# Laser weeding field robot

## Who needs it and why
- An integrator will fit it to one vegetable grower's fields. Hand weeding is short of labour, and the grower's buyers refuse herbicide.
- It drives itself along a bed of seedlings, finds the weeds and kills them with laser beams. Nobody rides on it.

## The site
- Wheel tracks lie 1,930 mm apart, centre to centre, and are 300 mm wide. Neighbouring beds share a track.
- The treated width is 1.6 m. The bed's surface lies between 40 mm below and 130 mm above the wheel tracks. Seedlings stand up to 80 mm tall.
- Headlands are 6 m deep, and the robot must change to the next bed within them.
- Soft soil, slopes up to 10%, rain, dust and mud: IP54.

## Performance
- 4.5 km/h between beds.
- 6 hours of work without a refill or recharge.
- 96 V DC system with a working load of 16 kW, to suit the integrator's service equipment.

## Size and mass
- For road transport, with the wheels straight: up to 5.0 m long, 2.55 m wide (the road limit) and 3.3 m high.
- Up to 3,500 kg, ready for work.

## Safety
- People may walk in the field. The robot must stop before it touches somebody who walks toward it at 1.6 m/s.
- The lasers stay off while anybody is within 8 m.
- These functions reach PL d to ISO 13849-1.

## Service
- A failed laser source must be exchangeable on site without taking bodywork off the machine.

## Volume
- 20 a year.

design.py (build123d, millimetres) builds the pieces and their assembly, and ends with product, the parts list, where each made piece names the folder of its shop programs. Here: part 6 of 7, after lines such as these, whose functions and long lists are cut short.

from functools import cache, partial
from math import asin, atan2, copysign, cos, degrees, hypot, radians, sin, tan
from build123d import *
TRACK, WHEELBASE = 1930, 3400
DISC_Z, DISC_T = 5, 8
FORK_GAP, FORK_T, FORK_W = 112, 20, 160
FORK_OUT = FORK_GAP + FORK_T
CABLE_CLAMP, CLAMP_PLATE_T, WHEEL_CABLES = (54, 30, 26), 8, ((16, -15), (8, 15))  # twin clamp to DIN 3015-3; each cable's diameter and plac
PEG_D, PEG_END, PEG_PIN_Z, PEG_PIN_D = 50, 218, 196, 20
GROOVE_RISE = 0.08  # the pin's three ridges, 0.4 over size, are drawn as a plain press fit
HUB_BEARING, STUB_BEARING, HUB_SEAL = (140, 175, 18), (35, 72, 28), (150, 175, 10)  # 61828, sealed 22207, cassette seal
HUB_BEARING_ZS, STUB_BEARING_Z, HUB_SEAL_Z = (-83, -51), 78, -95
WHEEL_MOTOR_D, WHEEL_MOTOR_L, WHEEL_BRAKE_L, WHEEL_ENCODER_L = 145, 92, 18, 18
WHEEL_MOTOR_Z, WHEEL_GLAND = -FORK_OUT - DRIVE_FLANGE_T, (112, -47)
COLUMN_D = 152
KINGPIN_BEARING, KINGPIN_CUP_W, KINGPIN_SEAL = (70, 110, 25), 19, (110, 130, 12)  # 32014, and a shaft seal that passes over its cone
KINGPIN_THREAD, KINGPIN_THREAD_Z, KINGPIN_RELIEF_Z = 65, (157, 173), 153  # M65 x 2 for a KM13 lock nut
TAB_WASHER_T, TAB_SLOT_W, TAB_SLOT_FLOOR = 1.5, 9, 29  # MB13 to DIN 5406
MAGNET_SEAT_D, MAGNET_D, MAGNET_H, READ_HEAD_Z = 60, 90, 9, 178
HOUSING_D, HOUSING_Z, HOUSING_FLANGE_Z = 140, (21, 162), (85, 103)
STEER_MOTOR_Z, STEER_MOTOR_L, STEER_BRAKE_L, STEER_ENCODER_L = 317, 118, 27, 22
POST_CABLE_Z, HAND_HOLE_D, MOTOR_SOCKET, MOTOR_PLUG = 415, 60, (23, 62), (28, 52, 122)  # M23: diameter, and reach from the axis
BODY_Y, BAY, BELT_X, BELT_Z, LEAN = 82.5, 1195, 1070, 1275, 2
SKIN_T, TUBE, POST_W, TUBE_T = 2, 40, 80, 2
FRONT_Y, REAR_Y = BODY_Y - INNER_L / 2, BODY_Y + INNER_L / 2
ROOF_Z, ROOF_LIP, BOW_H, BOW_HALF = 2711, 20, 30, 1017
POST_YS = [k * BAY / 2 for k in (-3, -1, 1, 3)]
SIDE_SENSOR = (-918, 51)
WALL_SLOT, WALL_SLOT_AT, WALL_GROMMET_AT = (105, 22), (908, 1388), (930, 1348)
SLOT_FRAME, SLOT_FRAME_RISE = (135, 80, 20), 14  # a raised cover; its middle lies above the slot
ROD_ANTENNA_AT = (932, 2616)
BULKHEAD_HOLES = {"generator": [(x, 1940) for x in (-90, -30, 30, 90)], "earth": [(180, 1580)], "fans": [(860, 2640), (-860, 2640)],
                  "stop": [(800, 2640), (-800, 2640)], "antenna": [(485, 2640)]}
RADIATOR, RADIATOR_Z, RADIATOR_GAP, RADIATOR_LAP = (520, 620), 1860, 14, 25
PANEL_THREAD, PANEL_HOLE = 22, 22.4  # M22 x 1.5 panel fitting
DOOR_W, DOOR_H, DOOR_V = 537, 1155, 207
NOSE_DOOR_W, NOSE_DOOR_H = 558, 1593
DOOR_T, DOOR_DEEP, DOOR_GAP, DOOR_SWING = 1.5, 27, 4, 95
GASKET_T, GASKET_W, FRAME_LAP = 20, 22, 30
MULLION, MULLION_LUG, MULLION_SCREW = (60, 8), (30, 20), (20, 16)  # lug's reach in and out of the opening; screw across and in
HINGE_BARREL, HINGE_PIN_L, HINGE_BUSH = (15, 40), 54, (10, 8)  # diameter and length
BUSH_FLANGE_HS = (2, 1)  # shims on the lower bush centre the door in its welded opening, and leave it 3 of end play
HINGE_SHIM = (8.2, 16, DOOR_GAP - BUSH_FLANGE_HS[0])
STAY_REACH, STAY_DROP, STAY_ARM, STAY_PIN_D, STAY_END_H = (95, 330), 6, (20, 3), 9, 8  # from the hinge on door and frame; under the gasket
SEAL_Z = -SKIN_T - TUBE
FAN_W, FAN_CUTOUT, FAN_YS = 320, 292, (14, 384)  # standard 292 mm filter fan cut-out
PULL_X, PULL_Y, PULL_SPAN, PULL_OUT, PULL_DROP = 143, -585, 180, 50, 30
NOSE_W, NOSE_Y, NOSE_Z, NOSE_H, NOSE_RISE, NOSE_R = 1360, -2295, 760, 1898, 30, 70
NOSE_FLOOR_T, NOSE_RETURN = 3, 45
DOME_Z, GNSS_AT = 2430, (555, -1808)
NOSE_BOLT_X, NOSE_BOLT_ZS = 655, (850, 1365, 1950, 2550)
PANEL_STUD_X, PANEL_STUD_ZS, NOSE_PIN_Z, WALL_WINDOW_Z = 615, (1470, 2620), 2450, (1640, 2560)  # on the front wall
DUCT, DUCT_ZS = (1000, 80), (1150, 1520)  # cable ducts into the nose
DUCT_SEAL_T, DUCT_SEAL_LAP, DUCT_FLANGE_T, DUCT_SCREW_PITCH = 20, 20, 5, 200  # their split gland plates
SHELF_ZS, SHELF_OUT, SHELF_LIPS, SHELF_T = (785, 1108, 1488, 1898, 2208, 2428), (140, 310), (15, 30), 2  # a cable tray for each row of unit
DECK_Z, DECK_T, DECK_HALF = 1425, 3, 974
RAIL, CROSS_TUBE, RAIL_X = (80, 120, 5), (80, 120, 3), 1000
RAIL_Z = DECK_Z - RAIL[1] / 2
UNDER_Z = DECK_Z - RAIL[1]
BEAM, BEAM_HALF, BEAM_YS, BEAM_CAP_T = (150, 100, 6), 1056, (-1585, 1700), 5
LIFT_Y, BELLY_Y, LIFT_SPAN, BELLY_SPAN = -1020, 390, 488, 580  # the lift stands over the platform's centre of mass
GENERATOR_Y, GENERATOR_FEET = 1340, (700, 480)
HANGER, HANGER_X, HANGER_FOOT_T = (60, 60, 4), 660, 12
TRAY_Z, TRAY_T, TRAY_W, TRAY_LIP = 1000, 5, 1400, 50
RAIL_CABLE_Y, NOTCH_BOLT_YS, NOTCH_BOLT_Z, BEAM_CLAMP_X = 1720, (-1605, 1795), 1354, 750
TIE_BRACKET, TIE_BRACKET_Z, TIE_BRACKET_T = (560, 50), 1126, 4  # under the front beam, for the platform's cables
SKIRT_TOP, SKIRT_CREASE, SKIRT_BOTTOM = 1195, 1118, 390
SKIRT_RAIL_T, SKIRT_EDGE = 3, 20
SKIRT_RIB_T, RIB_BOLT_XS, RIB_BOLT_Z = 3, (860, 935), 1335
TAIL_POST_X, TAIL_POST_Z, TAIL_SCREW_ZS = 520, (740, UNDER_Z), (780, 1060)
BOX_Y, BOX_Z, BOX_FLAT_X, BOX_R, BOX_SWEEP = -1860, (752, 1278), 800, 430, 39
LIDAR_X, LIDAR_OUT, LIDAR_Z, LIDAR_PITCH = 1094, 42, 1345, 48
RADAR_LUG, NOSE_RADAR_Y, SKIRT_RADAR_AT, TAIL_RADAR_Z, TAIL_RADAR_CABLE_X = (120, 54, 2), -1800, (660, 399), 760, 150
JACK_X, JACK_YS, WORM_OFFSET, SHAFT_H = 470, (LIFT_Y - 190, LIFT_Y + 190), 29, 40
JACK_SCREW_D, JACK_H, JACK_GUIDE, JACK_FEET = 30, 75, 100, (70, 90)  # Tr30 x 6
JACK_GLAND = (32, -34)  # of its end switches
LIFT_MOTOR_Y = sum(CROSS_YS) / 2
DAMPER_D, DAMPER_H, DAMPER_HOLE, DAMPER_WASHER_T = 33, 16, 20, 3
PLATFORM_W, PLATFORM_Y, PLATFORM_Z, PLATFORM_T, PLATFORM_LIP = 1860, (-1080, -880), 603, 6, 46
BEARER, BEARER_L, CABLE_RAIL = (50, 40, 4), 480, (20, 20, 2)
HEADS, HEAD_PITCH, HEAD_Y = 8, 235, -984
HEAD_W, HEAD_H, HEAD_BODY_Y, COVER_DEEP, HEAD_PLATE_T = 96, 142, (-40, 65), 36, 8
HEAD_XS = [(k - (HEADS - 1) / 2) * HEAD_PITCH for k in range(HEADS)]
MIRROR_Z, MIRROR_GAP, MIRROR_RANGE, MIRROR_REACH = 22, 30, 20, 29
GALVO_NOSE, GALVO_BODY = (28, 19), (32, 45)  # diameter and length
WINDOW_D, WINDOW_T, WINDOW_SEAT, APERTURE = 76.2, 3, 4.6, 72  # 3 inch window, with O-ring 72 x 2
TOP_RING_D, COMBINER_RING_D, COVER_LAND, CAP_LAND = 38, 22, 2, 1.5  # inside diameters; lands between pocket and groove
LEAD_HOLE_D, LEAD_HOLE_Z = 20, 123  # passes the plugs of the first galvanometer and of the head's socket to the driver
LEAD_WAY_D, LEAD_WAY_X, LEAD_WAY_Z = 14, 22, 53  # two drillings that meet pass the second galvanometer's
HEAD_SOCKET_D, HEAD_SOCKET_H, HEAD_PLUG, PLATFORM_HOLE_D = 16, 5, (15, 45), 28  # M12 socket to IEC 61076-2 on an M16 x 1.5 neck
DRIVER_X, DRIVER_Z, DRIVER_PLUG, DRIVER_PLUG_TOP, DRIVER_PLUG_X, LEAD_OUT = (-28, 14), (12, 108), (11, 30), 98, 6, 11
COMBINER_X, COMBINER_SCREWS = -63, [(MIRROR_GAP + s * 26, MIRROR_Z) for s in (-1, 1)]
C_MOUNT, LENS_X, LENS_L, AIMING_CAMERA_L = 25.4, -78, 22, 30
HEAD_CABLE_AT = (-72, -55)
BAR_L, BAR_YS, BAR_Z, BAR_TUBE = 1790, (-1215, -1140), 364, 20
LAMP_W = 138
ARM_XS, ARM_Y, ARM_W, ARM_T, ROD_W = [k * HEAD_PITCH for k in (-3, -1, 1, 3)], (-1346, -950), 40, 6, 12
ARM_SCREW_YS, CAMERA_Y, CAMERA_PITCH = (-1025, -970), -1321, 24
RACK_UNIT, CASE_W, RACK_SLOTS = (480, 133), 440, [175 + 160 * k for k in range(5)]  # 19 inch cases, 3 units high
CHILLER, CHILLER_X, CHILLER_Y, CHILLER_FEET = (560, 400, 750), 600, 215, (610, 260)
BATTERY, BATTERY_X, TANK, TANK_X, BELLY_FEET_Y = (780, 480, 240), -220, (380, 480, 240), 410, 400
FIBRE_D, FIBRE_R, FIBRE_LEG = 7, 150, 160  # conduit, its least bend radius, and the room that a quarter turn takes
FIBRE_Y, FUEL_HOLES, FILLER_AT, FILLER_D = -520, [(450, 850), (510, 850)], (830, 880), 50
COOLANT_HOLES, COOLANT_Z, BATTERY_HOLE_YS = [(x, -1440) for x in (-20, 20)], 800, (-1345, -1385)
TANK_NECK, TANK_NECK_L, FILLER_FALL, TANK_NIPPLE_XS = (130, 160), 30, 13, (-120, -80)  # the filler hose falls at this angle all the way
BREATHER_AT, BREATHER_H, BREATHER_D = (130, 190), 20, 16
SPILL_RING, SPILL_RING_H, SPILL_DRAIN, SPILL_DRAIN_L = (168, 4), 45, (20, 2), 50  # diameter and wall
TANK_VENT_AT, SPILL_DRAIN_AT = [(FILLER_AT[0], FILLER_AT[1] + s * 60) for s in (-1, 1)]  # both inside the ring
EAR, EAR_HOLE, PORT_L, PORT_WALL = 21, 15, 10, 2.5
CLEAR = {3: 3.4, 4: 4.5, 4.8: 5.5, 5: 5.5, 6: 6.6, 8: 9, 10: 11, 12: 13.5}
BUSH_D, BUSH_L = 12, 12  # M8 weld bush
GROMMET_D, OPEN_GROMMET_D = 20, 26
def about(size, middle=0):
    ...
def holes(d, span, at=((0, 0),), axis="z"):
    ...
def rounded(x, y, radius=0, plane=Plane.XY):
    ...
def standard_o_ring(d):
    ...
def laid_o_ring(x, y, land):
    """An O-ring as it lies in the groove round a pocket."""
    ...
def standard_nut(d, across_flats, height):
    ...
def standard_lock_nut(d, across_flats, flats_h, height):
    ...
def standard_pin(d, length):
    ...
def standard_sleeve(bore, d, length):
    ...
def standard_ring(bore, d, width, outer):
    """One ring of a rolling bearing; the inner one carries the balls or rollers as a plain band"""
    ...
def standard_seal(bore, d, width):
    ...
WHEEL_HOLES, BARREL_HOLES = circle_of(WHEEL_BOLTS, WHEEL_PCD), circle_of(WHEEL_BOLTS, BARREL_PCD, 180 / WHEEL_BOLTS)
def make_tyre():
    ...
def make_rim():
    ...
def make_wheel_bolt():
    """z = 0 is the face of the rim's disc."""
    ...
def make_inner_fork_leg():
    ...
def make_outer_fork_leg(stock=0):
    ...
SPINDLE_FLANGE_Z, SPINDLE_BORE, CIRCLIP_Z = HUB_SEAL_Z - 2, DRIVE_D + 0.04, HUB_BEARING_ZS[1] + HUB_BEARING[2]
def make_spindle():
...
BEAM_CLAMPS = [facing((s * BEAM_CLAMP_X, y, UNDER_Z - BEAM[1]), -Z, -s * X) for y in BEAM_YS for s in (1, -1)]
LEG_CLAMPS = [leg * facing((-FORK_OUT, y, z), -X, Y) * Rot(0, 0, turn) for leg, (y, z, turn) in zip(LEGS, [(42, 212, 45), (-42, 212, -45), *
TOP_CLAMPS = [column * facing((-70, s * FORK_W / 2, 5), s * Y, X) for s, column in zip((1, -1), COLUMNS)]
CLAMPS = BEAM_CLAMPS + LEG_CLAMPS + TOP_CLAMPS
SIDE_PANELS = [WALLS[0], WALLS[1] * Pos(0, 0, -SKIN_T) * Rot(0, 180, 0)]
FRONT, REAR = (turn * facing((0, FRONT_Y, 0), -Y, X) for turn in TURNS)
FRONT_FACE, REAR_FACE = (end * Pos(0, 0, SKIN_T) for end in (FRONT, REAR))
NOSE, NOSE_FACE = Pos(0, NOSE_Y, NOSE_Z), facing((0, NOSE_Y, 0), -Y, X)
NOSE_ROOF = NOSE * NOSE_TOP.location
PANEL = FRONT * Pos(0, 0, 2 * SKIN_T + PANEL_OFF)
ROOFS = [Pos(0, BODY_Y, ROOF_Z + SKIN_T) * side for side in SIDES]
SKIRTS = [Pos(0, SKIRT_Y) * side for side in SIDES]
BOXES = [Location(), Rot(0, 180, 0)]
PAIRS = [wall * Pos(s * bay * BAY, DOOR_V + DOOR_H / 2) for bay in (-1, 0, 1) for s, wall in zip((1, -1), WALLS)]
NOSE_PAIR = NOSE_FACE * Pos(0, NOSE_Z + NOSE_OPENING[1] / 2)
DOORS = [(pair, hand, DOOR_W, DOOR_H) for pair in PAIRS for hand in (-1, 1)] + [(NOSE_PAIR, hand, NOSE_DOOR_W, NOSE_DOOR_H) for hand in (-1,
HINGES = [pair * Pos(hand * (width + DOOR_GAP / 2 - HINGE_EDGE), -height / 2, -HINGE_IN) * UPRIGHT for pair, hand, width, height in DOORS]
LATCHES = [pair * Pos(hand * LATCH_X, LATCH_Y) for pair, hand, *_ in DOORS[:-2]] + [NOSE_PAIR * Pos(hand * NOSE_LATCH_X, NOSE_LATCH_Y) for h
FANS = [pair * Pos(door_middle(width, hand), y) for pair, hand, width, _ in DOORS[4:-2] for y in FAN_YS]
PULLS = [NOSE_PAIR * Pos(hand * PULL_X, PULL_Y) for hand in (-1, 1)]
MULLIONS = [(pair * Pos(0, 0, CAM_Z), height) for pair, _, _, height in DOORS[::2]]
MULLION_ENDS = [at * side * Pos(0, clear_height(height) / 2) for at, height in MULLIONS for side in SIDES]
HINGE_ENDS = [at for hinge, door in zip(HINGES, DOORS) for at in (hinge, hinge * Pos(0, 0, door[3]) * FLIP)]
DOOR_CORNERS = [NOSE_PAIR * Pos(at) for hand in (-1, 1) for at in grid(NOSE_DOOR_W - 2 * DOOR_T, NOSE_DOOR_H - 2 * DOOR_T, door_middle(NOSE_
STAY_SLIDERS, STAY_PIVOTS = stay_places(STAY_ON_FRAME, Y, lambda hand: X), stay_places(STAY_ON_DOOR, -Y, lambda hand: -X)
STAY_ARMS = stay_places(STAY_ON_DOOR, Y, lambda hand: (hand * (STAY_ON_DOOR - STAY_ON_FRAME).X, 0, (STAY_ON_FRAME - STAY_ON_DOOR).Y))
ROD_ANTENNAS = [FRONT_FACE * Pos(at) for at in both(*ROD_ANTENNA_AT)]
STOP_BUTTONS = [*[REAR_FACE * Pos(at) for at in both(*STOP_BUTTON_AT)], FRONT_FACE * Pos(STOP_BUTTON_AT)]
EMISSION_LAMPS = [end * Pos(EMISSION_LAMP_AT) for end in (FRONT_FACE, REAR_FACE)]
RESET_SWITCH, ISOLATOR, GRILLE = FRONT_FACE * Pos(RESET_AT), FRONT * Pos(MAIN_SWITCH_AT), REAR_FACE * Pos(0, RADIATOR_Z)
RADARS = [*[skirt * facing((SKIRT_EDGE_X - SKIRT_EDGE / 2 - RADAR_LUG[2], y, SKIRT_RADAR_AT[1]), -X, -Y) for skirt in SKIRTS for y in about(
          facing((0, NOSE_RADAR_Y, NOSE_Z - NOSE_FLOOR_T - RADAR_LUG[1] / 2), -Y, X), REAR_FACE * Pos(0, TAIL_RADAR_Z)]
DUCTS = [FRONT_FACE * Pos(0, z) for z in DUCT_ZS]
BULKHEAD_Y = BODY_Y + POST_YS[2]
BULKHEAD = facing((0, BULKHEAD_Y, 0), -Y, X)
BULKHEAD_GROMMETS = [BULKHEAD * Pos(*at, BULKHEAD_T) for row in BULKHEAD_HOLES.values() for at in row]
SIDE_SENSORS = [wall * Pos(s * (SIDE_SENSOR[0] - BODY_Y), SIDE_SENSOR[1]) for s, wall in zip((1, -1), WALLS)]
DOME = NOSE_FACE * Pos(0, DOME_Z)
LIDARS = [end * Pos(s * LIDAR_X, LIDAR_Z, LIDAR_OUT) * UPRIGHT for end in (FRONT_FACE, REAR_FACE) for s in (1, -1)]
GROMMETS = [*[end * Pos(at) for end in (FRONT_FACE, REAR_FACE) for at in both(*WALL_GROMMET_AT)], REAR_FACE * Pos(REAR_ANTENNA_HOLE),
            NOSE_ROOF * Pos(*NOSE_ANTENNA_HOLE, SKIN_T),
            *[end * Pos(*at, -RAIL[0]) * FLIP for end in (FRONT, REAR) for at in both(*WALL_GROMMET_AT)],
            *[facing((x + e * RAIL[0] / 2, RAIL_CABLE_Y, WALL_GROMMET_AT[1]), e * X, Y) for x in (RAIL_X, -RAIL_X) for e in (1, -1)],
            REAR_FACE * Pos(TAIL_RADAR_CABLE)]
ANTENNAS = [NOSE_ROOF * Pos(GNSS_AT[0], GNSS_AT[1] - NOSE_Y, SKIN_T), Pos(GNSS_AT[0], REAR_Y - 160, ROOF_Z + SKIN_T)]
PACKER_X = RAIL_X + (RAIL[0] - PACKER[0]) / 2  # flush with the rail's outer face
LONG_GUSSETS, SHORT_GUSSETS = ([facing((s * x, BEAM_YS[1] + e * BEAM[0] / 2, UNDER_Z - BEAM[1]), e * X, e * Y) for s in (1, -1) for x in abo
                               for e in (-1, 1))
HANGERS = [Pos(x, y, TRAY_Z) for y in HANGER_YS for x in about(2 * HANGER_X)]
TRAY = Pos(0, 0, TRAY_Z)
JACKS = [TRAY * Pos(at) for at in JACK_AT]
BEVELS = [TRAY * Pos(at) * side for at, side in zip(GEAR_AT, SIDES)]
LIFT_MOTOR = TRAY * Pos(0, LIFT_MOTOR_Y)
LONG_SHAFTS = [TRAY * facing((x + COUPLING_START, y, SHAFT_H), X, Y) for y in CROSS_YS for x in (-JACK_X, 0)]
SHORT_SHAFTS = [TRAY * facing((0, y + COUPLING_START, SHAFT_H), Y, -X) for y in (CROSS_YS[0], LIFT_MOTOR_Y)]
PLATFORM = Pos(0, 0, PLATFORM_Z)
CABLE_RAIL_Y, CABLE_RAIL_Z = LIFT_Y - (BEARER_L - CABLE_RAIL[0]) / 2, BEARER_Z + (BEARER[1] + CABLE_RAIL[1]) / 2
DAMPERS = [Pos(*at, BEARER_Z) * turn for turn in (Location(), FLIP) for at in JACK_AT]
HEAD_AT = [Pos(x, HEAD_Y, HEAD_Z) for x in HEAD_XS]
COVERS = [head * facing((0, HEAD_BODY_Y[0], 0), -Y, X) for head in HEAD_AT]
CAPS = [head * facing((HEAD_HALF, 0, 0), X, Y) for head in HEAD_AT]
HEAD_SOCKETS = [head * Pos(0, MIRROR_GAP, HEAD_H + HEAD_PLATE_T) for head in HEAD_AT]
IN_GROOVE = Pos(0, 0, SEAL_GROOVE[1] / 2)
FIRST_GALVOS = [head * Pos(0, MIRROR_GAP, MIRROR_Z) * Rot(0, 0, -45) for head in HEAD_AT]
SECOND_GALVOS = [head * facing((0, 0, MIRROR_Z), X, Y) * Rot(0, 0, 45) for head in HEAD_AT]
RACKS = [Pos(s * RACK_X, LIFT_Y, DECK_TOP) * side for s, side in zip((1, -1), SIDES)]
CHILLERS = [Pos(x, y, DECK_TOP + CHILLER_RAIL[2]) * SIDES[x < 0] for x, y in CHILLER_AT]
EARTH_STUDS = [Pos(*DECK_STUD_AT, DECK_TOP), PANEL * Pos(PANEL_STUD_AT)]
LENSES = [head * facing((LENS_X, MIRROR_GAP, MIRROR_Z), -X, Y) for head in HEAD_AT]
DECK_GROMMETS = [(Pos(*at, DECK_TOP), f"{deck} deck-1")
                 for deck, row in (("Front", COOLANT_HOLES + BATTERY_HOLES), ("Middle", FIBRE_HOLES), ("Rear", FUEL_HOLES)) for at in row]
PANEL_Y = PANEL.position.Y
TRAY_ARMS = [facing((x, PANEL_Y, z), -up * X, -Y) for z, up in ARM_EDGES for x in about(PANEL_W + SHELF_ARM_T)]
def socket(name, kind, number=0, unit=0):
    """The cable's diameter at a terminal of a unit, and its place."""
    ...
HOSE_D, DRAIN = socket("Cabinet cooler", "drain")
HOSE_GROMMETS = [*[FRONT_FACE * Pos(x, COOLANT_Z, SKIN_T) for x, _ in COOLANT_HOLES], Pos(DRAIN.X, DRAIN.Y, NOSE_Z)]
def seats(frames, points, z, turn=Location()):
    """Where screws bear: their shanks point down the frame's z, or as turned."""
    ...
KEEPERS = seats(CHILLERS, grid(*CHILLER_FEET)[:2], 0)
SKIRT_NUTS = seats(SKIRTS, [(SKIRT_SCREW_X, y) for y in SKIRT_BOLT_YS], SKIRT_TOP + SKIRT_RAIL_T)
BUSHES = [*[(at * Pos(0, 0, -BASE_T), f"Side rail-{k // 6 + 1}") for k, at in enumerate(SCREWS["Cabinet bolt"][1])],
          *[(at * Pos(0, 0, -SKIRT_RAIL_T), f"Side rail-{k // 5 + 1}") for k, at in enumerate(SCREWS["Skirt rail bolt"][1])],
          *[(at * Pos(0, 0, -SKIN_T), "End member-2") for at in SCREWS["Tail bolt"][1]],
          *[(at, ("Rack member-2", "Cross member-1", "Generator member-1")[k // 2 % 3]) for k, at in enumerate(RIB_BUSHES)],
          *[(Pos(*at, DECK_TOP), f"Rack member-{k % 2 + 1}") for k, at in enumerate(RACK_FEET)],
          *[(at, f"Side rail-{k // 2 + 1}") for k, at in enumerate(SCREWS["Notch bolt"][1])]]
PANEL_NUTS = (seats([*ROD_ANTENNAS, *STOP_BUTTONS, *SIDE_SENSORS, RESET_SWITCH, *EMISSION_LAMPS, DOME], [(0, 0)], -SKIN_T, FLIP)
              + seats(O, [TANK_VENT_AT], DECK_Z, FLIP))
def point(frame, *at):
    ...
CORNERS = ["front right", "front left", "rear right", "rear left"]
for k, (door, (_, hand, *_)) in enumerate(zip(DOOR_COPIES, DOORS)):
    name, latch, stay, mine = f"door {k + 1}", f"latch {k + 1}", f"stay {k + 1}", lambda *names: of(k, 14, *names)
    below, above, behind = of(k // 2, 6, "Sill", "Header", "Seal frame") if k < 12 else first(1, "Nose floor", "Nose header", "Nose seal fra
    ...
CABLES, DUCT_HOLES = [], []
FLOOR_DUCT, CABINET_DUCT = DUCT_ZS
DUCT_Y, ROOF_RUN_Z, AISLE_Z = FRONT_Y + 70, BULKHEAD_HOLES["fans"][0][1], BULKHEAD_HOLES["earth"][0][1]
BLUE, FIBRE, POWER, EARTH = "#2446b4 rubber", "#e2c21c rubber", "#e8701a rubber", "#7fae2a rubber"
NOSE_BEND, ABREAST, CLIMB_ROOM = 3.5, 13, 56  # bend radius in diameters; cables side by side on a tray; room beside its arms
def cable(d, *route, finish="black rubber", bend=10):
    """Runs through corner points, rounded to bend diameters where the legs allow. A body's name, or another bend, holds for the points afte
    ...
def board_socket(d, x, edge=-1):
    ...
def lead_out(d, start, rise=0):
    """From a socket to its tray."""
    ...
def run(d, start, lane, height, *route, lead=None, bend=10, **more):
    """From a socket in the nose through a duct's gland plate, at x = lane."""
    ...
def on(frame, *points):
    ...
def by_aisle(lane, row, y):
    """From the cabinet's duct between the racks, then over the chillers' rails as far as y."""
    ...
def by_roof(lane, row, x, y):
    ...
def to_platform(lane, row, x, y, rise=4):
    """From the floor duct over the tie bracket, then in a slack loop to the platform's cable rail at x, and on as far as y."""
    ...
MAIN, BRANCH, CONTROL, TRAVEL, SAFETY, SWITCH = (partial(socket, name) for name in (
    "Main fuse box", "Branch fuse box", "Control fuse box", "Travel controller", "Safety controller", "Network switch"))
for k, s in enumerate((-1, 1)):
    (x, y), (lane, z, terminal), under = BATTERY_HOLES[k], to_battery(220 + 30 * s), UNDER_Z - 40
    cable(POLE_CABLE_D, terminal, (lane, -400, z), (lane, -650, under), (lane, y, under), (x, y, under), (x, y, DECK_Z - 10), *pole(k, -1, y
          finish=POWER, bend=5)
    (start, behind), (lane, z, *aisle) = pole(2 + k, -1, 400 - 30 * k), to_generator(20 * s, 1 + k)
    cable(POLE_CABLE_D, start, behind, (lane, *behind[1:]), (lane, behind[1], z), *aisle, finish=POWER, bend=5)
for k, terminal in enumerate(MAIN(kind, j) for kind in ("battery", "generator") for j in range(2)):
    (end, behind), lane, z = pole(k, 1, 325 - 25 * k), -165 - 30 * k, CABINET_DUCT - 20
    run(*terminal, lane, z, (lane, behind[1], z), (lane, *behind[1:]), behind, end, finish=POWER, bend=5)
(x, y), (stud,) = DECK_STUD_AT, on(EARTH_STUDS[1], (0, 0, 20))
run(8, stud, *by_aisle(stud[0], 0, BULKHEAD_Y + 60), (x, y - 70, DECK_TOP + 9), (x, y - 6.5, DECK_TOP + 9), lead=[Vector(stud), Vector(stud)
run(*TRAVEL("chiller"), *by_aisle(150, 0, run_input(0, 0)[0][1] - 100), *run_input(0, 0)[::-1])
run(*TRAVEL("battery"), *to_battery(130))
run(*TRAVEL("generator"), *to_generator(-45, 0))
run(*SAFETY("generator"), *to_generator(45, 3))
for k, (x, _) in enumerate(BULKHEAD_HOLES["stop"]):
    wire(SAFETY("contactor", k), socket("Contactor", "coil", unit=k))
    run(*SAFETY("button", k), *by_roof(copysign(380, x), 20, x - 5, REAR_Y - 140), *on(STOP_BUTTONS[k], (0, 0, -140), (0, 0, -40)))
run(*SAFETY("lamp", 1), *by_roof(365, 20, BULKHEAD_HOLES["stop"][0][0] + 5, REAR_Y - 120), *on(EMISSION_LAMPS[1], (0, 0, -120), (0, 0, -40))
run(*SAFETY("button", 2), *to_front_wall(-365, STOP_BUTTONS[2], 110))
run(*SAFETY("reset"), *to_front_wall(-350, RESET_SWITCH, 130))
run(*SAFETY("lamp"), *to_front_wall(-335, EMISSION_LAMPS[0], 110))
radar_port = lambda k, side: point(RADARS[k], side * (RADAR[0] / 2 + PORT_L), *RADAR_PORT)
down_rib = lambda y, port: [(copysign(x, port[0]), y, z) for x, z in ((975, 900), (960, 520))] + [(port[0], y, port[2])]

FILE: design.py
for k, s in enumerate((1, -1)):
    height, y = FLOOR_DUCT + 20, SKIRT_RIB_YS[0] + 8
    inlet, *link, outlet = sorted((radar_port(2 * k + j, side) for j in range(2) for side in (-1, 1)), key=lambda port: port[1])
    run(*SAFETY("radar", k), s * 390, height, (s * 390, -1480, height), (s * 805, -1345, height), (s * 805, y, height), *down_rib(y, inlet), inlet, bend=5)
    cable(6, *link)
    if s > 0:
        y, x, (gx, z), port = SKIRT_RIB_YS[2] - 8, TAIL_POST_X - 30, (TAIL_RADAR_CABLE_X, TAIL_RADAR_CABLE[1]), radar_port(5, -1)
        cable(6, outlet, *down_rib(y, outlet)[::-1], (850, y, 1290), (x, y, 1290), (x, 1540, 1290), (x, 1600, 1190), (x, REAR_Y - 50, 1190), (x, REAR_Y - 50, z),
              (gx, REAR_Y - 50, z), (gx, REAR_Y + 35, z), (gx - 50, REAR_Y + 35, z), (gx - 70, *port[1:]), port, bend=4)
port, lane = radar_port(4, 1), 140
run(*SAFETY("radar", 2), lane, FLOOR_DUCT - 20, (lane, DUCT_Y - 15, FLOOR_DUCT - 20), (lane, DUCT_Y - 15, port[2]), (lane, *port[1:]), port, bend=5)

# Legs: between the clamps on beam and fork, the wheel motor's cables hang in a loop a quarter longer than the gap is at full lock
for k, corner in enumerate(CORNERS):
    s, rear, leg = 1 - 2 * (k % 2), k // 2, LEGS[k]
    y, height = leg.position.Y, FLOOR_DUCT + (20 if rear else -20)

    def to_leg(lane, reach):
        """The lane in the duct and the way on; to the rear, the trunk runs outside the hangers."""
        x, trunk = s * (lane - 110 * rear), s * (lane + 290)
        return x, height, *([(x, -1480, height), (trunk, -1350, height), (trunk, y - 330, height)] if rear else [(x, y + reach, height)])

    for (d, u), kind in zip(WHEEL_CABLES, ("motor", "encoder")):
        along = lambda clamp, *ys: on(clamp, *[(u, v, CLAMP_MIDDLE) for v in ys])
        beam = along(BEAM_CLAMPS[k], *(s * v for v in (-90, -15, 15, 150)))
        if rear:
            loop = [(s * (600 - u), beam[-1][1], 860), f"{corner} steering", *along(LEG_CLAMPS[k], -170, -15, 15, 50)]
        else:
            loop = [(s * (760 - u), beam[-1][1] + 40, 880), f"{corner} steering", *along(TOP_CLAMPS[k], *(s * v for v in (-170, -15, 15, 40))),
                    *on(leg, (u / 3 - FORK_OUT - 18, s * (FORK_W / 2 + 25), 290 + u / 2)), *along(LEG_CLAMPS[k], -40, -15, 15, 42)]
        gland = on(leg, *[(WHEEL_MOTOR_Z + WHEEL_GLAND[1], u, WHEEL_GLAND[0] + z) for z in (22 + 13 * rear, 0)])
        run(*socket("Wheel driver", kind, unit=k), *to_leg(460 - u, 20), *beam, *loop, *gland)
    for kind, lane, z, x in (("motor", 430, POST_CABLE_Z, MOTOR_PLUG[2]), ("sensor", 414, READ_HEAD_Z, COLUMN_D / 2 + 22)):
        run(*socket("Servo driver", kind, unit=k), *to_leg(lane, 130), *on(COLUMNS[k], (-240 if rear else -340, 0, z), (-x, 0, z)))

# Lift
top = (175, LIFT_MOTOR_Y, TRAY_Z + 2 * SHAFT_H + 18)
run(*socket("Servo driver", "motor", unit=4), top[0], FLOOR_DUCT + 20, (*top[:2], FLOOR_DUCT + 20), top)
switch = lambda k, s: on(JACKS[k], *[(s * JACK_GLAND[0], JACK_GLAND[1], z) for z in (JACK_H + PORT_L, FLOOR_DUCT + 20 - TRAY_Z)])
run(*socket("Servo driver", "sensor", unit=4), -260, FLOOR_DUCT + 20, (-260, -1400, FLOOR_DUCT + 20), *switch(0, 1)[::-1])
for a, b in (((0, -1), (2, -1)), ((2, 1), (3, -1)), ((3, 1), (1, 1))):
    cable(6, *switch(*a), *switch(*b)[::-1])

# Heads: each cable and fibre has a bow of slack for the lift
RACK_BACK = -RACK_UNIT[0] / 2
for k, head in enumerate(HEAD_AT):
    (x, y), camera_x, face = HEAD_CABLE_AT, LENS_X - LENS_L - AIMING_CAMERA_L / 2, HEAD_BODY_Y[0] - LEAD_OUT
    ends = (on(HEAD_SOCKETS[k], (0, 0, HEAD_SOCKET_H + HEAD_PLUG[1])),
            on(head, (x, y, MIRROR_Z + 60), (camera_x, y, MIRROR_Z), (camera_x, MIRROR_GAP - 14.5, MIRROR_Z)))
    for j, (kind, end) in enumerate(zip(("head", "camera"), ends)):
        run(*socket("Vision computer", kind, k % 2, k // 2), *to_platform(round(0.3 * HEAD_XS[k]) + 6 - 12 * j, -20, *end[0][:2]), *end)
    for x, z in ((DRIVER_PLUG_X, GALVO_SEAT_Z + GALVO_BODY[1]), (-DRIVER_PLUG_X, HEAD_H)):  # from the first galvanometer, and from the socket
        level = LEAD_HOLE_Z + 4
        cable(3, "platform", *on(head, (x, MIRROR_GAP, z), (x, MIRROR_GAP, level), (x, face, level), (x, face, DRIVER_PLUG_TOP)), bend=4)
    tail, plug_x = MIRROR_REACH + GALVO_NOSE[1] + GALVO_BODY[1] - 6, DRIVER_X[0] + 2 + DRIVER_PLUG[1]
    cable(3, "platform", *on(head, (tail, 2, MIRROR_Z + GALVO_BODY[0] / 2), (tail, 2, LEAD_WAY_Z), (LEAD_WAY_X - 2, 2, LEAD_WAY_Z), (LEAD_WAY_X - 2, face, LEAD_WAY_Z),
                             (plug_x, face, LEAD_WAY_Z)), bend=4)

    right, (fx, fy) = k >= HEADS / 2, FIBRE_HOLES[k]
    slot = k - 4 if right else 3 - k
    rack, s = RACKS[not right], 1 if right else -1
    plug = lambda level, y, reach: on(rack, (RACK_BACK - 16, y, RACK_SLOTS[level]), (RACK_BACK - reach, y, RACK_SLOTS[level]))
    (start,), (over, end) = on(rack, (RACK_BACK - 30, -150, RACK_SLOTS[1 + slot])), on(head, *[(COMBINER_X, MIRROR_GAP, 200 + up) for up in (FIBRE_LEG, 0)])
    lane = s * min(abs(fx), abs(start[0]) - FIBRE_LEG)
    cable(FIBRE_D, start, (lane, *start[1:]), (lane, fy, start[2]), (fx, fy, DECK_TOP + 100), (fx, fy, UNDER_Z - 30), (end[0], fy + 60, over[2]),
          "platform", over, end, finish=FIBRE, bend=FIBRE_R / FIBRE_D)
    cable(10, *plug(1 + slot, -12, 70 + 14 * slot), *plug(0, 60 - 24 * slot, 70 + 14 * slot)[::-1], finish=POWER)
    lane, (port, _) = s * (100 + 10 * slot), plug(1 + slot, 14, 0)
    run(*socket("Vision computer", "laser", k % 2, k // 2), lane, CABINET_DUCT, (lane, port[1], CABINET_DUCT), (lane, *port[1:]), port)
    interlock = plug(1 + slot, INTERLOCK_YS[0], 60)[::-1]
    if slot:
        cable(5, *plug(slot, INTERLOCK_YS[1], 60), *interlock)
    else:
        run(*SAFETY("interlock", right), 280 * s, CABINET_DUCT, (280 * s, interlock[0][1], CABINET_DUCT), *interlock)

# Lamps and leading cameras
y, z, rail_face = sum(BAR_YS) / 2, BAR_TOP + 7, CABLE_RAIL_Y - CABLE_RAIL[0] / 2 - 4
for j, x in enumerate(ARM_XS):
    side = x - copysign(60, x)
    run(*SWITCH("camera", j), *to_platform(round(0.3 * x), 20, side, rail_face, 70), (side, rail_face, CABLE_RAIL_Z - 35),
        (side, CAMERA_Y, PLATFORM_Z - 35), (x - copysign(17, x), CAMERA_Y, PLATFORM_Z - 35))
feeds = [[*to_platform(lane, 20, x - 30, y + 12), (x - 30, y + 12, z), (x + (HEAD_PITCH - LAMP_W) / 2, y + 12, z)] for lane, x in zip((-148, -132), ARM_XS)]
feeds.append([*to_platform(155, 20, 320, rail_face, 70), (320, rail_face, CABLE_RAIL_Z - 35), (340, -1380, 580), (400, -1330, 430), (HEAD_XS[6], -1330, z),
              (HEAD_XS[6], BAR_YS[0] - BAR_TUBE / 2, z)])
for j, feed in enumerate(feeds):
    run(*board_socket(8, 22 * j - 11.5), *feed, finish=BLUE if j == 2 else "black rubber", bend=6)
for k in (0, 1, 3, 5, 6):
    cable(6, "platform", (HEAD_XS[k] + LAMP_W / 2, y - 12, z), (HEAD_XS[k + 1] - LAMP_W / 2, y - 12, z))

# Racks, chillers, coolant and fuel
for k, s in enumerate((1, -1)):
    (port,) = on(RACKS[k], (RACK_BACK - 16, -60, RACK_SLOTS[0]))
    run(*BRANCH("laser", k), 60 * s, CABINET_DUCT + 20, (60 * s, port[1], CABINET_DUCT + 20), (280 * s, *port[1:]), port, finish=POWER)
    for j in range(2):
        chiller, rear = CHILLERS[2 * k + j], -CHILLER[0] / 2
        for start, lane, row, y in ((MAIN("chiller", 2 * k + j), 100, 20, -12), (SAFETY("flow", 2 * k + j), 90, -20, 14)):
            (port,), lane = on(chiller, (rear - 16, y, 120)), s * (lane - 18 * j)
            run(*start, *by_aisle(lane, row, port[1] - 100), (200 * s, *port[1:]), port, finish=POWER if y < 0 else "black rubber")
        low, high = (RACKS[k] * Pos(0, 0, z) for z in RACK_SLOTS[1 + 2 * j:3 + 2 * j])
        coupling = lambda case, y, out: on(case, (RACK_BACK - 24, y, 0), (RACK_BACK - out, y, 0))
        nipple = lambda y, out: on(chiller, (rear - 24, y, 420), (rear - out, y, 420))
        cable(HOSE_D, *nipple(-40, 130 + 40 * j), *coupling(low, 160, 180 + 40 * j)[::-1], finish=BLUE)
        cable(HOSE_D, *coupling(low, 100, 100), *coupling(high, 100, 100)[::-1], finish=BLUE)
        if k or j:
            cable(HOSE_D, *coupling(high, 160, 200 + 40 * j), *nipple(40, 150 + 40 * j)[::-1], finish=BLUE)
        else:  # this return passes through the nose's cooler, below everything electric
            for i, ((x, y), end) in enumerate(zip(COOLANT_HOLES, (nipple(40, 145), coupling(high, 160, 170)))):
                _, start = socket("Cabinet cooler", "hose", i)
                cable(HOSE_D, start, (x, start.Y, COOLANT_Z), (x, y, COOLANT_Z), (x, y, end[1][2]), *end[::-1], finish=BLUE)
cable(HOSE_D, DRAIN, (DRAIN.X, DRAIN.Y, NOSE_Z - 12))

for k, (x, y) in enumerate(FUEL_HOLES):  # feed and return
    nipple, engine = Vector(TANK_X + TANK_NIPPLE_XS[k], BELLY_Y + TANK[1] / 2 + 25, TRAY_Z + 40), GENERATOR_Y + 60 * (k + 1)
    cable(10, nipple, (nipple.X, y, nipple.Z), (x, y, 1250), (x, y, 1700), (x, engine, 1700), (170, engine, 1700))
(x, y), tank = FILLER_AT, TRAY * Pos(TANK_X, BELLY_Y)
spout, knee = on(tank * NECK_ROOT.location, (0, 0, TANK_NECK_L), (0, 0, 4.5 * TANK_NECK_L))
cable(46, spout, knee, (x, y, knee[2] + hypot(x - knee[0], y - knee[1]) * tan(radians(FILLER_FALL))), (x, y, DECK_TOP - 44), bend=3.1)
(x, y), elbow = TANK_VENT_AT, point(tank, BREATHER_AT[0] + TANK_NECK_L, BREATHER_AT[1], TANK[2] + BREATHER_H)
cable(BREATHER_D + 6, elbow, (x, *elbow[1:]), (x, y, UNDER_Z - 15), (x, y, DECK_TOP - 44), bend=4)
cable(SPILL_DRAIN[0] + 6, (*SPILL_DRAIN_AT, DECK_TOP - SPILL_DRAIN_L), (*SPILL_DRAIN_AT, TRAY_Z - 2 * TRAY_LIP))

# Fans: along the roof, then in a loop by the hinge
for k in range(4, 12):
    pair, hand, width, _ = DOORS[k]
    s, lane = (1 if k % 4 < 2 else -1), 400 + 10 * (k % 2) + 20 * (k // 8)
    lower, upper = FANS[2 * k - 8:2 * k - 6]
    (hinge_side,) = on(pair, (hand * (width - 60), FAN_YS[1] - 150, -150))
    run(*socket("Fan converter", "fan", k - 4), *by_roof(s * lane, 20, s * (lane + 435), hinge_side[1]), hinge_side, f"door {k + 1}", *on(upper, (0, 15, -140), (0, 15, -104)))
    cable(5, f"door {k + 1}", *on(upper, (0, -15, -104), (0, -15, -130)), *on(lower, (0, 15, -130), (0, 15, -104)))

# Sensors and antennas
for k, s in enumerate((1, -1)):
    height, z, gx = FLOOR_DUCT, WALL_GROMMET_AT[1], s * WALL_GROMMET_AT[0]
    outside = lambda e, y: [(gx, y + e * LIDAR_OUT, z), (s * 1000, y + e * LIDAR_OUT, z + 22), (s * (LIDAR_X - 32.5), y + e * LIDAR_OUT, LIDAR_Z + 16)]
    run(*TRAVEL("lidar", k), s * 395, height, (s * 395, -1440, height), (s * 560, -1440, z), (gx, -1560, z), *outside(-1, FRONT_Y - SKIN_T), bend=5)
    run(*TRAVEL("side", k), s * 380, height, (s * 380, -1540, height), (s * 840, -1540, height), (s * 1085, -1600, height + 20), (s * 1090, -1640, 1270),
        (s * 1085, -1625, 1335), (s * 1051, -1560, 1335), (s * 1051, SIDE_SENSOR[0] - 60, 1335),
        (s * 1060, SIDE_SENSOR[0] - PANEL_THREAD / 2, BELT_Z + SIDE_SENSOR[1]))
    run(*TRAVEL("lidar", 2 + k), s * 405, height + 20, (s * 405, -1500, height + 20), (s * 790, -1360, height + 20), (s * 790, 1540, height + 20),
        (s * 1040, 1590, height + 20), (s * 1085, 1680, height + 20), (s * 1095, RAIL_CABLE_Y, z), (gx, RAIL_CABLE_Y, z),
        *outside(1, REAR_Y + SKIN_T), bend=5)
    run(*socket("Radio", "antenna", k), s * 470, CABINET_DUCT, (s * 470, DUCT_Y + 20, CABINET_DUCT), (s * 470, DUCT_Y + 20, ROD_ANTENNA_AT[1]),
        *on(ROD_ANTENNAS[k], (0, 0, -92), (0, 0, -14)))
d, plug = SWITCH("camera", 4)
(*lead, rest), (behind, end) = lead_out(d, plug), on(DOME, (0, 0, -110), (0, 0, -14))
cable(d, *lead, rest, (0, rest.Y, rest.Z), (0, rest.Y, DOME_Z - 100), (0, behind[1], DOME_Z - 100), behind, end, bend=NOSE_BEND)
d, plug = socket("Satellite receiver", "antenna", 1)
hole = on(GROMMETS[5], (0, 0, 45), (0, 0, -10), (0, 0, -60))
cable(d, *on(ANTENNAS[0], (38, 0, 88), (38, 0, 40), (0, -60, 30)), *hole, (*hole[-1][:2], plug.Z - 40), plug - Z * 40, plug)
x, ((lane, _),), z = GNSS_AT[0], BULKHEAD_HOLES["antenna"], REAR_ANTENNA_HOLE[1]
run(*socket("Satellite receiver", "antenna"), *by_roof(lane, 0, lane, BULKHEAD_Y + 200), (x, REAR_Y - 200, z), (x, REAR_Y + 45, z),
    (x, REAR_Y + 45, ROOF_Z + 30), *on(ANTENNAS[1], (38, 0, 28), (38, 0, 88)))


def duct_seal(z):
    """A gland plate behind a duct. Its two halves are screwed together over a slit insert on each cable; all are drawn in one"""
    with BuildPart() as part:
        extrude(rounded(*(about(size + 2 * DUCT_SEAL_LAP) for size in DUCT), 10), -DUCT_FLANGE_T)
        extrude(rounded(*(about(size) for size in DUCT), 10), -DUCT_SEAL_T)
        holes(CLEAR[4.8], (-DUCT_FLANGE_T, 0), DUCT_SCREWS)
        for lane, height, d in DUCT_HOLES:
            if abs(height - z) < DUCT[1] / 2:
                holes(d, (-DUCT_SEAL_T, 0), [(lane, height - z)])
    return part.part


@cache
def make_floor_duct_seal():
    return duct_seal(FLOOR_DUCT)


@cache
def make_cabinet_duct_seal():
    return duct_seal(CABINET_DUCT)


if __name__ == "__main__":
    assembly = Compound(children=[
        *[at * FLIP * standard_sleeve(8, BUSH_D, BUSH_L) for at, _ in BUSHES],  # Weld bush
        *[at * make_earth_stud() for at in EARTH_STUDS],  # Earth stud
        *[FRONT_FACE * Pos(at) * make_wall_stud() for at in PANEL_STUDS],  # Panel stud
        *[FRONT_FACE * Pos(at) * make_wall_stud() for at in both(NOSE_BOLT_X, NOSE_PIN_Z)],  # Locating pin

        *[Pos(x, BODY_Y, RAIL_Z) * make_side_rail() for x in (RAIL_X, -RAIL_X)],  # Side rail
        *[turn * Pos(0, FRONT_Y + RAIL[0] / 2, RAIL_Z) * make_end_member() for turn in TURNS],  # End member
        *[Pos(0, y, RAIL_Z) * side * make_rack_member() for y, side in zip(HANGER_YS, SIDES[::-1])],  # Rack member
        *[Pos(0, y, RAIL_Z) * make_cross_member() for y in HANGER_YS[2:]],  # Cross member
        *[Pos(0, y, RAIL_Z) * make_generator_member() for y in about(GENERATOR_FEET[1], GENERATOR_Y)],  # Generator member
        *[Pos(0, y, UNDER_Z - BEAM[1] / 2) * make_axle_beam() for y in BEAM_YS],  # Axle beam
        *[facing((s * BEAM_HALF, y, UNDER_Z - BEAM[1] / 2), s * X, Y) * make_beam_cap() for y in BEAM_YS for s in (1, -1)],  # Beam cap
        *[Pos(s * TRACK / 2, -WHEELBASE / 2, HEAD_PLATE_Z) * make_front_head_plate() for s in (1, -1)],  # Front head plate
        *[Pos(s * TRACK / 2, WHEELBASE / 2, HEAD_PLATE_Z) * make_rear_head_plate() for s in (1, -1)],  # Rear head plate
        *[Pos(s * PACKER_X, -WHEELBASE / 2 - 5, UNDER_Z - BEAM[1]) * HALF_TURN * make_packer() for s in (1, -1)],  # Packer
        *[at * make_long_gusset() for at in LONG_GUSSETS],  # Long gusset
        *[at * make_short_gusset() for at in SHORT_GUSSETS],  # Short gusset
        Pos(0, BEAM_YS[0], TIE_BRACKET_Z) * make_tie_bracket(),  # Tie bracket-1
        *[column * make_leg_post() for column in COLUMNS],  # Leg post
        *[at * Pos(0, 0, HANGER_FOOT_T) * make_hanger() for at in HANGERS],  # Hanger
        *[at * make_hanger_foot() for at in HANGERS],  # Hanger foot
        *[Pos(x, REAR_Y - TUBE / 2) * make_tail_post() for x in about(2 * TAIL_POST_X)],  # Tail post
        Pos(0, 0, DECK_Z) * make_front_deck(),  # Front deck-1
        Pos(0, 0, DECK_Z) * make_middle_deck(),  # Middle deck-1
        Pos(0, 0, DECK_Z) * make_rear_deck(),  # Rear deck-1
        Pos(*FILLER_AT, DECK_TOP) * make_spill_ring(),  # Spill ring-1
        Pos(*SPILL_DRAIN_AT, DECK_TOP - SPILL_DRAIN_L) * make_spill_drain(),  # Spill drain-1
        *[Pos(0, y, DECK_TOP) * make_chiller_rail() for y in CHILLER_RAIL_YS],  # Chiller rail
        *[at * make_keeper() for at in KEEPERS],  # Keeper

        *[column * make_fork_top() for column in COLUMNS],  # Fork top
        *[axle * Pos(0, 0, -FORK_OUT) * make_inner_fork_leg() for axle in AXLES],  # Inner fork leg
        *[axle * Pos(0, 0, FORK_GAP) * make_outer_fork_leg() for axle in AXLES],  # Outer fork leg
        *[column * make_kingpin() for column in COLUMNS],  # Kingpin
        *[column * side * make_kingpin_key() for column in COLUMNS for side in SIDES],  # Kingpin key
        *[column * Pos(0, 0, KINGPIN_THREAD_Z[0]) * make_tab_washer() for column in COLUMNS],  # Tab washer
        *[column * Pos(0, 0, KINGPIN_THREAD_Z[0] + TAB_WASHER_T) * make_kingpin_nut() for column in COLUMNS],  # Kingpin nut
        *[at * make_bearing_cone() for at in KINGPIN_BEARINGS],  # Kingpin bearing cone
        *[at * make_bearing_cup() for at in KINGPIN_BEARINGS],  # Kingpin bearing cup
        *[column * Pos(0, 0, HOUSING_Z[0]) * standard_seal(*KINGPIN_SEAL) for column in COLUMNS],  # Kingpin seal
        *[column * make_bearing_housing() for column in COLUMNS],  # Bearing housing
        *[column * Pos(FORK_PIN) * make_fork_stop_pin() for column in COLUMNS],  # Fork stop pin
        *[column * Pos(0, 0, KINGPIN_THREAD_Z[1]) * standard_sleeve(MAGNET_SEAT_D, MAGNET_D, MAGNET_H) for column in COLUMNS],  # Encoder ring
        *[column * make_read_head() for column in COLUMNS],  # Encoder read head
        *[column * make_gear_case() for column in COLUMNS],  # Gear case
        *[column * make_motor_plug() for column in COLUMNS],  # Motor plug
        *[column * make_steering_reducer() for column in COLUMNS],  # Steering reducer
        *[column * make_steering_reducer_output() for column in COLUMNS],  # Steering reducer output
        *[column * make_steering_reducer_input() for column in COLUMNS],  # Steering reducer input
        *[motor * make_steering_stator() for motor in STEER_MOTORS],  # Steering stator
        *[motor * make_steering_rotor() for motor in STEER_MOTORS],  # Steering rotor
        *[motor * Pos(0, 0, STEER_MOTOR_L) * make_steering_brake() for motor in STEER_MOTORS],  # Steering brake
        *[motor * Pos(0, 0, STEER_MOTOR_L + STEER_BRAKE_L) * make_steering_encoder() for motor in STEER_MOTORS],  # Steering encoder

        *[axle * make_spindle() for axle in AXLES],  # Spindle
        *[axle * make_hub() for axle in AXLES],  # Hub
        *[axle * make_hub_barrel() for axle in AXLES],  # Hub barrel
        *[axle * Pos(0, 0, CIRCLIP_Z) * make_circlip() for axle in AXLES],  # Hub circlip
        *[axle * Pos(0, 0, z) * standard_ring(*HUB_BEARING, False) for axle in AXLES for z in HUB_BEARING_ZS],  # Hub bearing inner ring
        *[axle * Pos(0, 0, z) * standard_ring(*HUB_BEARING, True) for axle in AXLES for z in HUB_BEARING_ZS],  # Hub bearing outer ring
        *[axle * Pos(0, 0, STUB_BEARING_Z) * standard_ring(*STUB_BEARING, False) for axle in AXLES],  # Stub bearing inner ring
        *[axle * Pos(0, 0, STUB_BEARING_Z) * standard_ring(*STUB_BEARING, True) for axle in AXLES],  # Stub bearing outer ring
        *[axle * Pos(0, 0, HUB_SEAL_Z) * standard_seal(*HUB_SEAL) for axle in AXLES],  # Hub seal
        *[axle * make_rim() for axle in AXLES],  # Rim
        *[axle * make_tyre() for axle in AXLES],  # Tyre
        *[at * make_wheel_bolt() for at in seats(AXLES, WHEEL_HOLES, DISC_Z + DISC_T)],  # Wheel bolt
        *[at * make_clamp_plate() for at in CLAMPS],  # Clamp plate
        *[at * make_cable_clamp() for at in CLAMPS],  # Cable clamp
        *[axle * make_stub_axle() for axle in AXLES],  # Stub axle
        *[axle * Pos(0, -PEG_D / 2 - 5, PEG_PIN_Z) * UPRIGHT * standard_pin(PEG_PIN_D + GROOVE_RISE, 120) for axle in AXLES],  # Tie-down pin
        *[axle * make_wheel_gearbox() for axle in AXLES],  # Wheel gearbox
        *[axle * make_wheel_gearbox_output() for axle in AXLES],  # Wheel gearbox output
        *[axle * make_wheel_gearbox_input() for axle in AXLES],  # Wheel gearbox input
        *[motor * make_wheel_stator() for motor in WHEEL_MOTORS],  # Wheel stator
        *[motor * make_wheel_rotor() for motor in WHEEL_MOTORS],  # Wheel rotor
        *[motor * Pos(0, 0, -WHEEL_MOTOR_L) * make_wheel_brake() for motor in WHEEL_MOTORS],  # Wheel brake
        *[motor * Pos(0, 0, -WHEEL_MOTOR_L - WHEEL_BRAKE_L) * make_wheel_encoder() for motor in WHEEL_MOTORS],  # Wheel encoder

        *[turn * Pos(0, BODY_Y, DECK_Z) * make_base_bar() for turn in TURNS],  # Base bar
        *[turn * Pos(POST_X, BODY_Y + s * y, (BASE_TOP + BOW_Z) / 2) * Rot(0, -LEAN, 0) * make_cabinet_post() for y in POST_YS for s, turn in zip((1, -1), TURNS)],  # Cabinet post
        *[pair * Pos(0, -DOOR_H / 2 - DOOR_GAP - TUBE / 2, SEAL_Z + TUBE / 2) * make_sill() for pair in PAIRS],  # Sill
        *[pair * Pos(0, DOOR_H / 2 + DOOR_GAP + TUBE / 2, SEAL_Z + TUBE / 2) * make_header() for pair in PAIRS],  # Header
        *[Pos(0, BODY_Y + y, BOW_Z + BOW_H / 2) * make_roof_bow() for y in POST_YS],  # Roof bow
        *[at * make_front_side_panel() for at in SIDE_PANELS],  # Front side panel
        *[at * make_middle_side_panel() for at in SIDE_PANELS],  # Middle side panel
        *[at * make_rear_side_panel() for at in SIDE_PANELS],  # Rear side panel
        FRONT * make_front_wall(),  # Front wall-1
        REAR * make_rear_wall(),  # Rear wall-1
        BULKHEAD * make_bulkhead(),  # Bulkhead-1
        *[at * make_grommet(OPEN_GROMMET_D, 22) for at in BULKHEAD_GROMMETS],  # Bulkhead grommet
        GRILLE * make_radiator_grille(),  # Radiator grille-1
        REAR * Pos(0, RADIATOR_Z, -GASKET_T) * make_radiator_gasket(),  # Radiator gasket-1
        *[FRONT_FACE * Pos(*at, SLOT_FRAME[2]) * make_slot_frame() for at in both(*WALL_SLOT_AT)],  # Slot frame
        ROOFS[0] * make_middle_roof(),  # Middle roof-1
        *[at * make_end_roof() for at in ROOFS],  # End roof
        *[pair * Pos(0, 0, CAM_Z) * make_seal_frame() for pair in PAIRS],  # Seal frame
        *[pair * Pos(0, 0, SEAL_Z) * make_door_gasket() for pair in PAIRS],  # Door gasket
        *[at * make_mullion_lug() for at in MULLION_ENDS],  # Mullion lug
        *[at * make_mullion() for at, _ in MULLIONS[:-1]],  # Mullion
        *[at * Pos(0, 0, MULLION[1]) * make_mullion_gasket() for at, _ in MULLIONS[:-1]],  # Mullion gasket
        *[pair * Pos(door_middle(DOOR_W, -1), 0) * make_left_louvre_door() for pair in PAIRS[:2]],  # Left louvre door
        *[pair * Pos(door_middle(DOOR_W, 1), 0) * make_right_louvre_door() for pair in PAIRS[:2]],  # Right louvre door
        *[pair * Pos(door_middle(DOOR_W, -1), 0) * make_left_fan_door() for pair in PAIRS[2:]],  # Left fan door
        *[pair * Pos(door_middle(DOOR_W, 1), 0) * make_right_fan_door() for pair in PAIRS[2:]],  # Right fan door
        *[at * make_filter_fan() for at in FANS],  # Filter fan
        *[at * Pos(0, 0, DOOR_T) * make_hinge_barrel() for at in HINGE_ENDS],  # Hinge barrel
        *[at * Pos(0, 0, DOOR_T + HINGE_BARREL[1]) * make_hinge_pin() for at in HINGE_ENDS],  # Hinge pin
        *[at * Pos(0, 0, -DOOR_GAP) * make_hinge_bush(BUSH_FLANGE_HS[0]) for at in HINGE_ENDS[::2]],  # Lower hinge bush
        *[at * Pos(0, 0, -DOOR_GAP) * make_hinge_bush(BUSH_FLANGE_HS[1]) for at in HINGE_ENDS[1::2]],  # Upper hinge bush
        *[at * FLIP * standard_sleeve(*HINGE_SHIM) for at in HINGES],  # Hinge shim
        *[at * make_stay_arm() for at in STAY_ARMS],  # Stay arm
        *[at * make_stay_end(16, 0.05) for at in STAY_PIVOTS],  # Stay pivot
        *[at * make_stay_end(22, 0) for at in STAY_SLIDERS],  # Stay friction slider
        *[at * Pos(0, 0, STAY_END_H) * make_stay_lug() for at in STAY_PIVOTS + STAY_SLIDERS],  # Stay lug

        *[at * make_latch_body() for at in LATCHES],  # Latch body
        *[at * make_latch_handle() for at in LATCHES],  # Latch handle
        *[at * Pos(0, 0, CAM_Z) * SIDES[k % 2] * make_latch_cam() for k, at in enumerate(LATCHES)],  # Latch cam
        *[at * Pos(0, 0, -DOOR_T) * FLIP * standard_nut(PANEL_THREAD, 27, 5) for at in LATCHES],  # Latch nut

        NOSE * make_nose_shell(),  # Nose shell-1
        NOSE_ROOF * make_nose_roof(),  # Nose roof-1
        NOSE * Pos(0, 0, -NOSE_FLOOR_T) * make_nose_floor(),  # Nose floor-1
        *[NOSE * Pos(x, SKIN_T + TUBE / 2) * make_nose_jamb() for x in about(NOSE_OPENING[0] + TUBE)],  # Nose jamb
        NOSE_PAIR * Pos(0, (NOSE_OPENING[1] + TUBE) / 2, SEAL_Z + TUBE / 2) * make_nose_header(),  # Nose header-1
        *[FRONT * Pos(x, 0, 3 * SKIN_T) * make_nose_fixing_bar() for x in about(2 * NOSE_BOLT_X)],  # Nose fixing bar
        NOSE_PAIR * Pos(0, 0, CAM_Z) * make_nose_seal_frame(),  # Nose seal frame-1
        NOSE_PAIR * Pos(0, 0, SEAL_Z) * make_nose_gasket(),  # Nose gasket-1
        NOSE_PAIR * Pos(0, 0, CAM_Z) * make_nose_mullion(),  # Nose mullion-1
        NOSE_PAIR * Pos(0, 0, CAM_Z + MULLION[1]) * make_nose_mullion_gasket(),  # Nose mullion gasket-1
        NOSE_PAIR * Pos(door_middle(NOSE_DOOR_W, -1), 0) * make_left_nose_door(),  # Left nose door-1
        NOSE_PAIR * Pos(door_middle(NOSE_DOOR_W, 1), 0) * make_right_nose_door(),  # Right nose door-1
        *[at * make_door_corner() for at in DOOR_CORNERS],  # Door corner
        *[at * make_pull_bar() for at in PULLS],  # Pull bar
        *[at * Pos(x, 0) * make_pull_end() for at in PULLS for x in about(PULL_SPAN)],  # Pull end
        FRONT_FACE * make_nose_back(),  # Nose back-1
        DUCTS[0] * make_floor_duct_seal(),  # Floor duct seal-1
        DUCTS[1] * make_cabinet_duct_seal(),  # Cabinet duct seal-1
        PANEL * make_mounting_plate(),  # Mounting plate-1
        *[Pos(0, PANEL_Y, z) * HALF_TURN * make_cable_tray() for z in SHELF_ZS],  # Cable tray
        *[at * make_tray_arm() for at in TRAY_ARMS],  # Tray arm

        *[at * make_skirt_rail() for at in SKIRTS],  # Skirt rail
        *[at * make_skirt() for at in SKIRTS],  # Skirt
        *[Pos(0, y + SKIRT_RIB_T / 2) * side * facing((0, SKIRT_RIB_T / 2, 0), -Y, X) * make_skirt_rib() for side in SIDES for y in SKIRT_RIB_YS],  # Skirt rib
        *[at * standard_lock_nut(6, 10, 5.2, 7) for at in SKIRT_NUTS],  # Skirt nut
        *[at * Pos(SKIRT_EDGE_X, 0, SKIRT_BOTTOM - SKIRT_EDGE / 2) * make_skirt_edge() for at in SKIRTS],  # Skirt edge
        REAR_FACE * make_tail_panel(),  # Tail panel-1
        *[Pos(0, 0, sum(BOX_Z) / 2) * turn * make_corner_box() for turn in BOXES],  # Corner box
        *[Pos(0, 0, BOX_Z[1] - SKIN_T / 2) * turn * make_corner_box_lid() for turn in BOXES],  # Corner box lid
        Pos(0, 0, BOX_FLOOR_Z) * make_right_box_floor(),  # Right box floor-1
        Pos(0, 0, BOX_FLOOR_Z) * make_left_box_floor(),  # Left box floor-1
        *[end * make_right_lidar_bracket() for end in (FRONT_FACE, REAR_FACE)],  # Right lidar bracket
        *[end * make_left_lidar_bracket() for end in (FRONT_FACE, REAR_FACE)],  # Left lidar bracket
        *[at * make_lidar() for at in LIDARS],  # Lidar
        DOME * make_dome_camera(),  # Dome camera-1
        DOME * make_dome_eye(),  # Dome camera eye-1
        *[at * make_rod_antenna() for at in ROD_ANTENNAS],  # Rod antenna
        *[at * make_satellite_antenna() for at in ANTENNAS],  # Satellite antenna
        *[at * make_side_sensor() for at in SIDE_SENSORS],  # Side sensor
        *[at * make_stop_button() for at in STOP_BUTTONS],  # Emergency stop button
        RESET_SWITCH * make_reset_switch(),  # Reset switch-1
        ISOLATOR * make_main_switch(),  # Main switch-1
        *[at * make_emission_lamp() for at in EMISSION_LAMPS],  # Emission lamp
        *[at * make_radar() for at in RADARS],  # Safety radar
        *[at * make_radar_lug() for at in RADARS[:4]],  # Radar lug
        RADARS[4] * make_radar_lug(),  # Nose radar lug-1
        *[at * make_grommet() for at in GROMMETS],  # Grommet
        *[column * make_post_grommet() for column in COLUMNS],  # Post grommet
        *[at * make_grommet(GROMMET_D, HOSE_D + 0.2) for at in HOSE_GROMMETS],  # Hose grommet
        *[at * make_grommet(OPEN_GROMMET_D, 22) for at, _ in DECK_GROMMETS],  # Deck grommet
        *[at * standard_nut(PANEL_THREAD, 27, 5) for at in PANEL_NUTS],  # Panel nut

        TRAY * make_lift_tray(),  # Lift tray-1
        *[at * make_jack_housing() for at in JACKS],  # Jack housing
        *[at * Pos(0, WORM_OFFSET, SHAFT_H) * make_jack_worm() for at in JACKS],  # Jack worm
        *[at * make_jack_screw() for at in JACKS],  # Jack spindle
        *[at * make_bevel_housing() for at in BEVELS],  # Bevel gearbox
        *[at * Pos(0, 0, SHAFT_H) * make_bevel_output() for at in BEVELS],  # Bevel gearbox output
        *[at * Pos(0, 0, SHAFT_H) * make_bevel_input() for at in BEVELS],  # Bevel gearbox input
        LIFT_MOTOR * make_lift_motor(),  # Lift motor-1
        LIFT_MOTOR * Pos(0, 0, SHAFT_H) * make_lift_motor_shaft(),  # Lift motor shaft-1
        *[at * make_long_lift_shaft() for at in LONG_SHAFTS],  # Long lift shaft
        *[at * make_short_lift_shaft() for at in SHORT_SHAFTS],  # Short lift shaft
        *[at * make_damper() for at in DAMPERS],  # Damper
        *[at * Pos(0, 0, DAMPER_HALF) * standard_sleeve(10.5, 36, DAMPER_WASHER_T) for at in DAMPERS[4:]],  # Damper washer
        *[Pos(x, LIFT_Y, BEARER_Z) * make_bearer() for x in about(2 * JACK_X)],  # Bearer
        Pos(0, CABLE_RAIL_Y, CABLE_RAIL_Z) * make_cable_rail(),  # Cable rail-1
        PLATFORM * make_platform(),  # Platform-1
        *[PLATFORM * Pos(x, HEAD_Y, PLATFORM_T) * Pos(HEAD_CABLE_AT) * make_grommet(OPEN_GROMMET_D, 22) for x in HEAD_XS],  # Platform grommet

        *[at * make_head_body() for at in HEAD_AT],  # Head body
        *[at * make_head_cover() for at in COVERS],  # Head cover
        *[at * Pos(0, 0, HEAD_H) * make_head_top_plate() for at in HEAD_AT],  # Head top plate
        *[at * make_window_plate() for at in HEAD_AT],  # Window plate
        *[at * Pos(0, 0, -WINDOW_SEAT) * make_window() for at in HEAD_AT],  # Window
        *[at * Pos(0, 0, (WINDOW_T - WINDOW_SEAT) / 2) * standard_o_ring(APERTURE) for at in HEAD_AT],  # Window O-ring
        *[at * facing((0, MIRROR_GAP, HEAD_H), -Z, X) * IN_GROOVE * standard_o_ring(TOP_RING_D) for at in HEAD_AT],  # Top plate O-ring
        *[at * facing((-HEAD_HALF, MIRROR_GAP, MIRROR_Z), X, Y) * IN_GROOVE * standard_o_ring(COMBINER_RING_D) for at in HEAD_AT],  # Combiner O-ring
        *[at * IN_GROOVE * laid_o_ring(*COVER_MOUTH, COVER_LAND) for at in COVERS],  # Cover O-ring
        *[at * IN_GROOVE * laid_o_ring(*CAP_MOUTH, CAP_LAND) for at in CAPS],  # Cap O-ring
        *[at * make_galvo_cap() for at in CAPS],  # Galvo cap
        *[at * make_head_socket() for at in HEAD_SOCKETS],  # Head socket
        *[at * Pos(0, 0, HEAD_SOCKET_H) * make_head_plug() for at in HEAD_SOCKETS],  # Head plug
        *[at * make_galvo() for at in FIRST_GALVOS],  # First galvanometer
        *[at * make_first_mirror() for at in FIRST_GALVOS],  # First mirror
        *[at * make_galvo() for at in SECOND_GALVOS],  # Second galvanometer
        *[at * make_second_mirror() for at in SECOND_GALVOS],  # Second mirror
        *[at * make_galvo_driver() for at in COVERS],  # Galvo driver
        *[at * make_beam_combiner() for at in HEAD_AT],  # Beam combiner
        *[at * make_aiming_lens() for at in LENSES],  # Aiming lens
        *[at * Pos(0, 0, LENS_L) * make_aiming_camera() for at in LENSES],  # Aiming camera
        *[Pos(0, y, BAR_Z + BAR_TUBE / 2) * make_lamp_bar_tube() for y in BAR_YS],  # Lamp bar tube
        *[Pos(x, y) * make_lamp_bar_rod() for x in ARM_XS for y in BAR_YS],  # Lamp bar rod
        *[PLATFORM * Pos(x, 0) * make_camera_arm() for x in ARM_XS],  # Camera arm
        *[Pos(x, sum(BAR_YS) / 2, BAR_TOP) * make_lamp() for x in HEAD_XS],  # Lamp
        *[PLATFORM * Pos(x, CAMERA_Y, -ARM_T) * make_leading_camera() for x in ARM_XS],  # Leading camera

        TRAY * make_belly_tray(),  # Belly tray-1
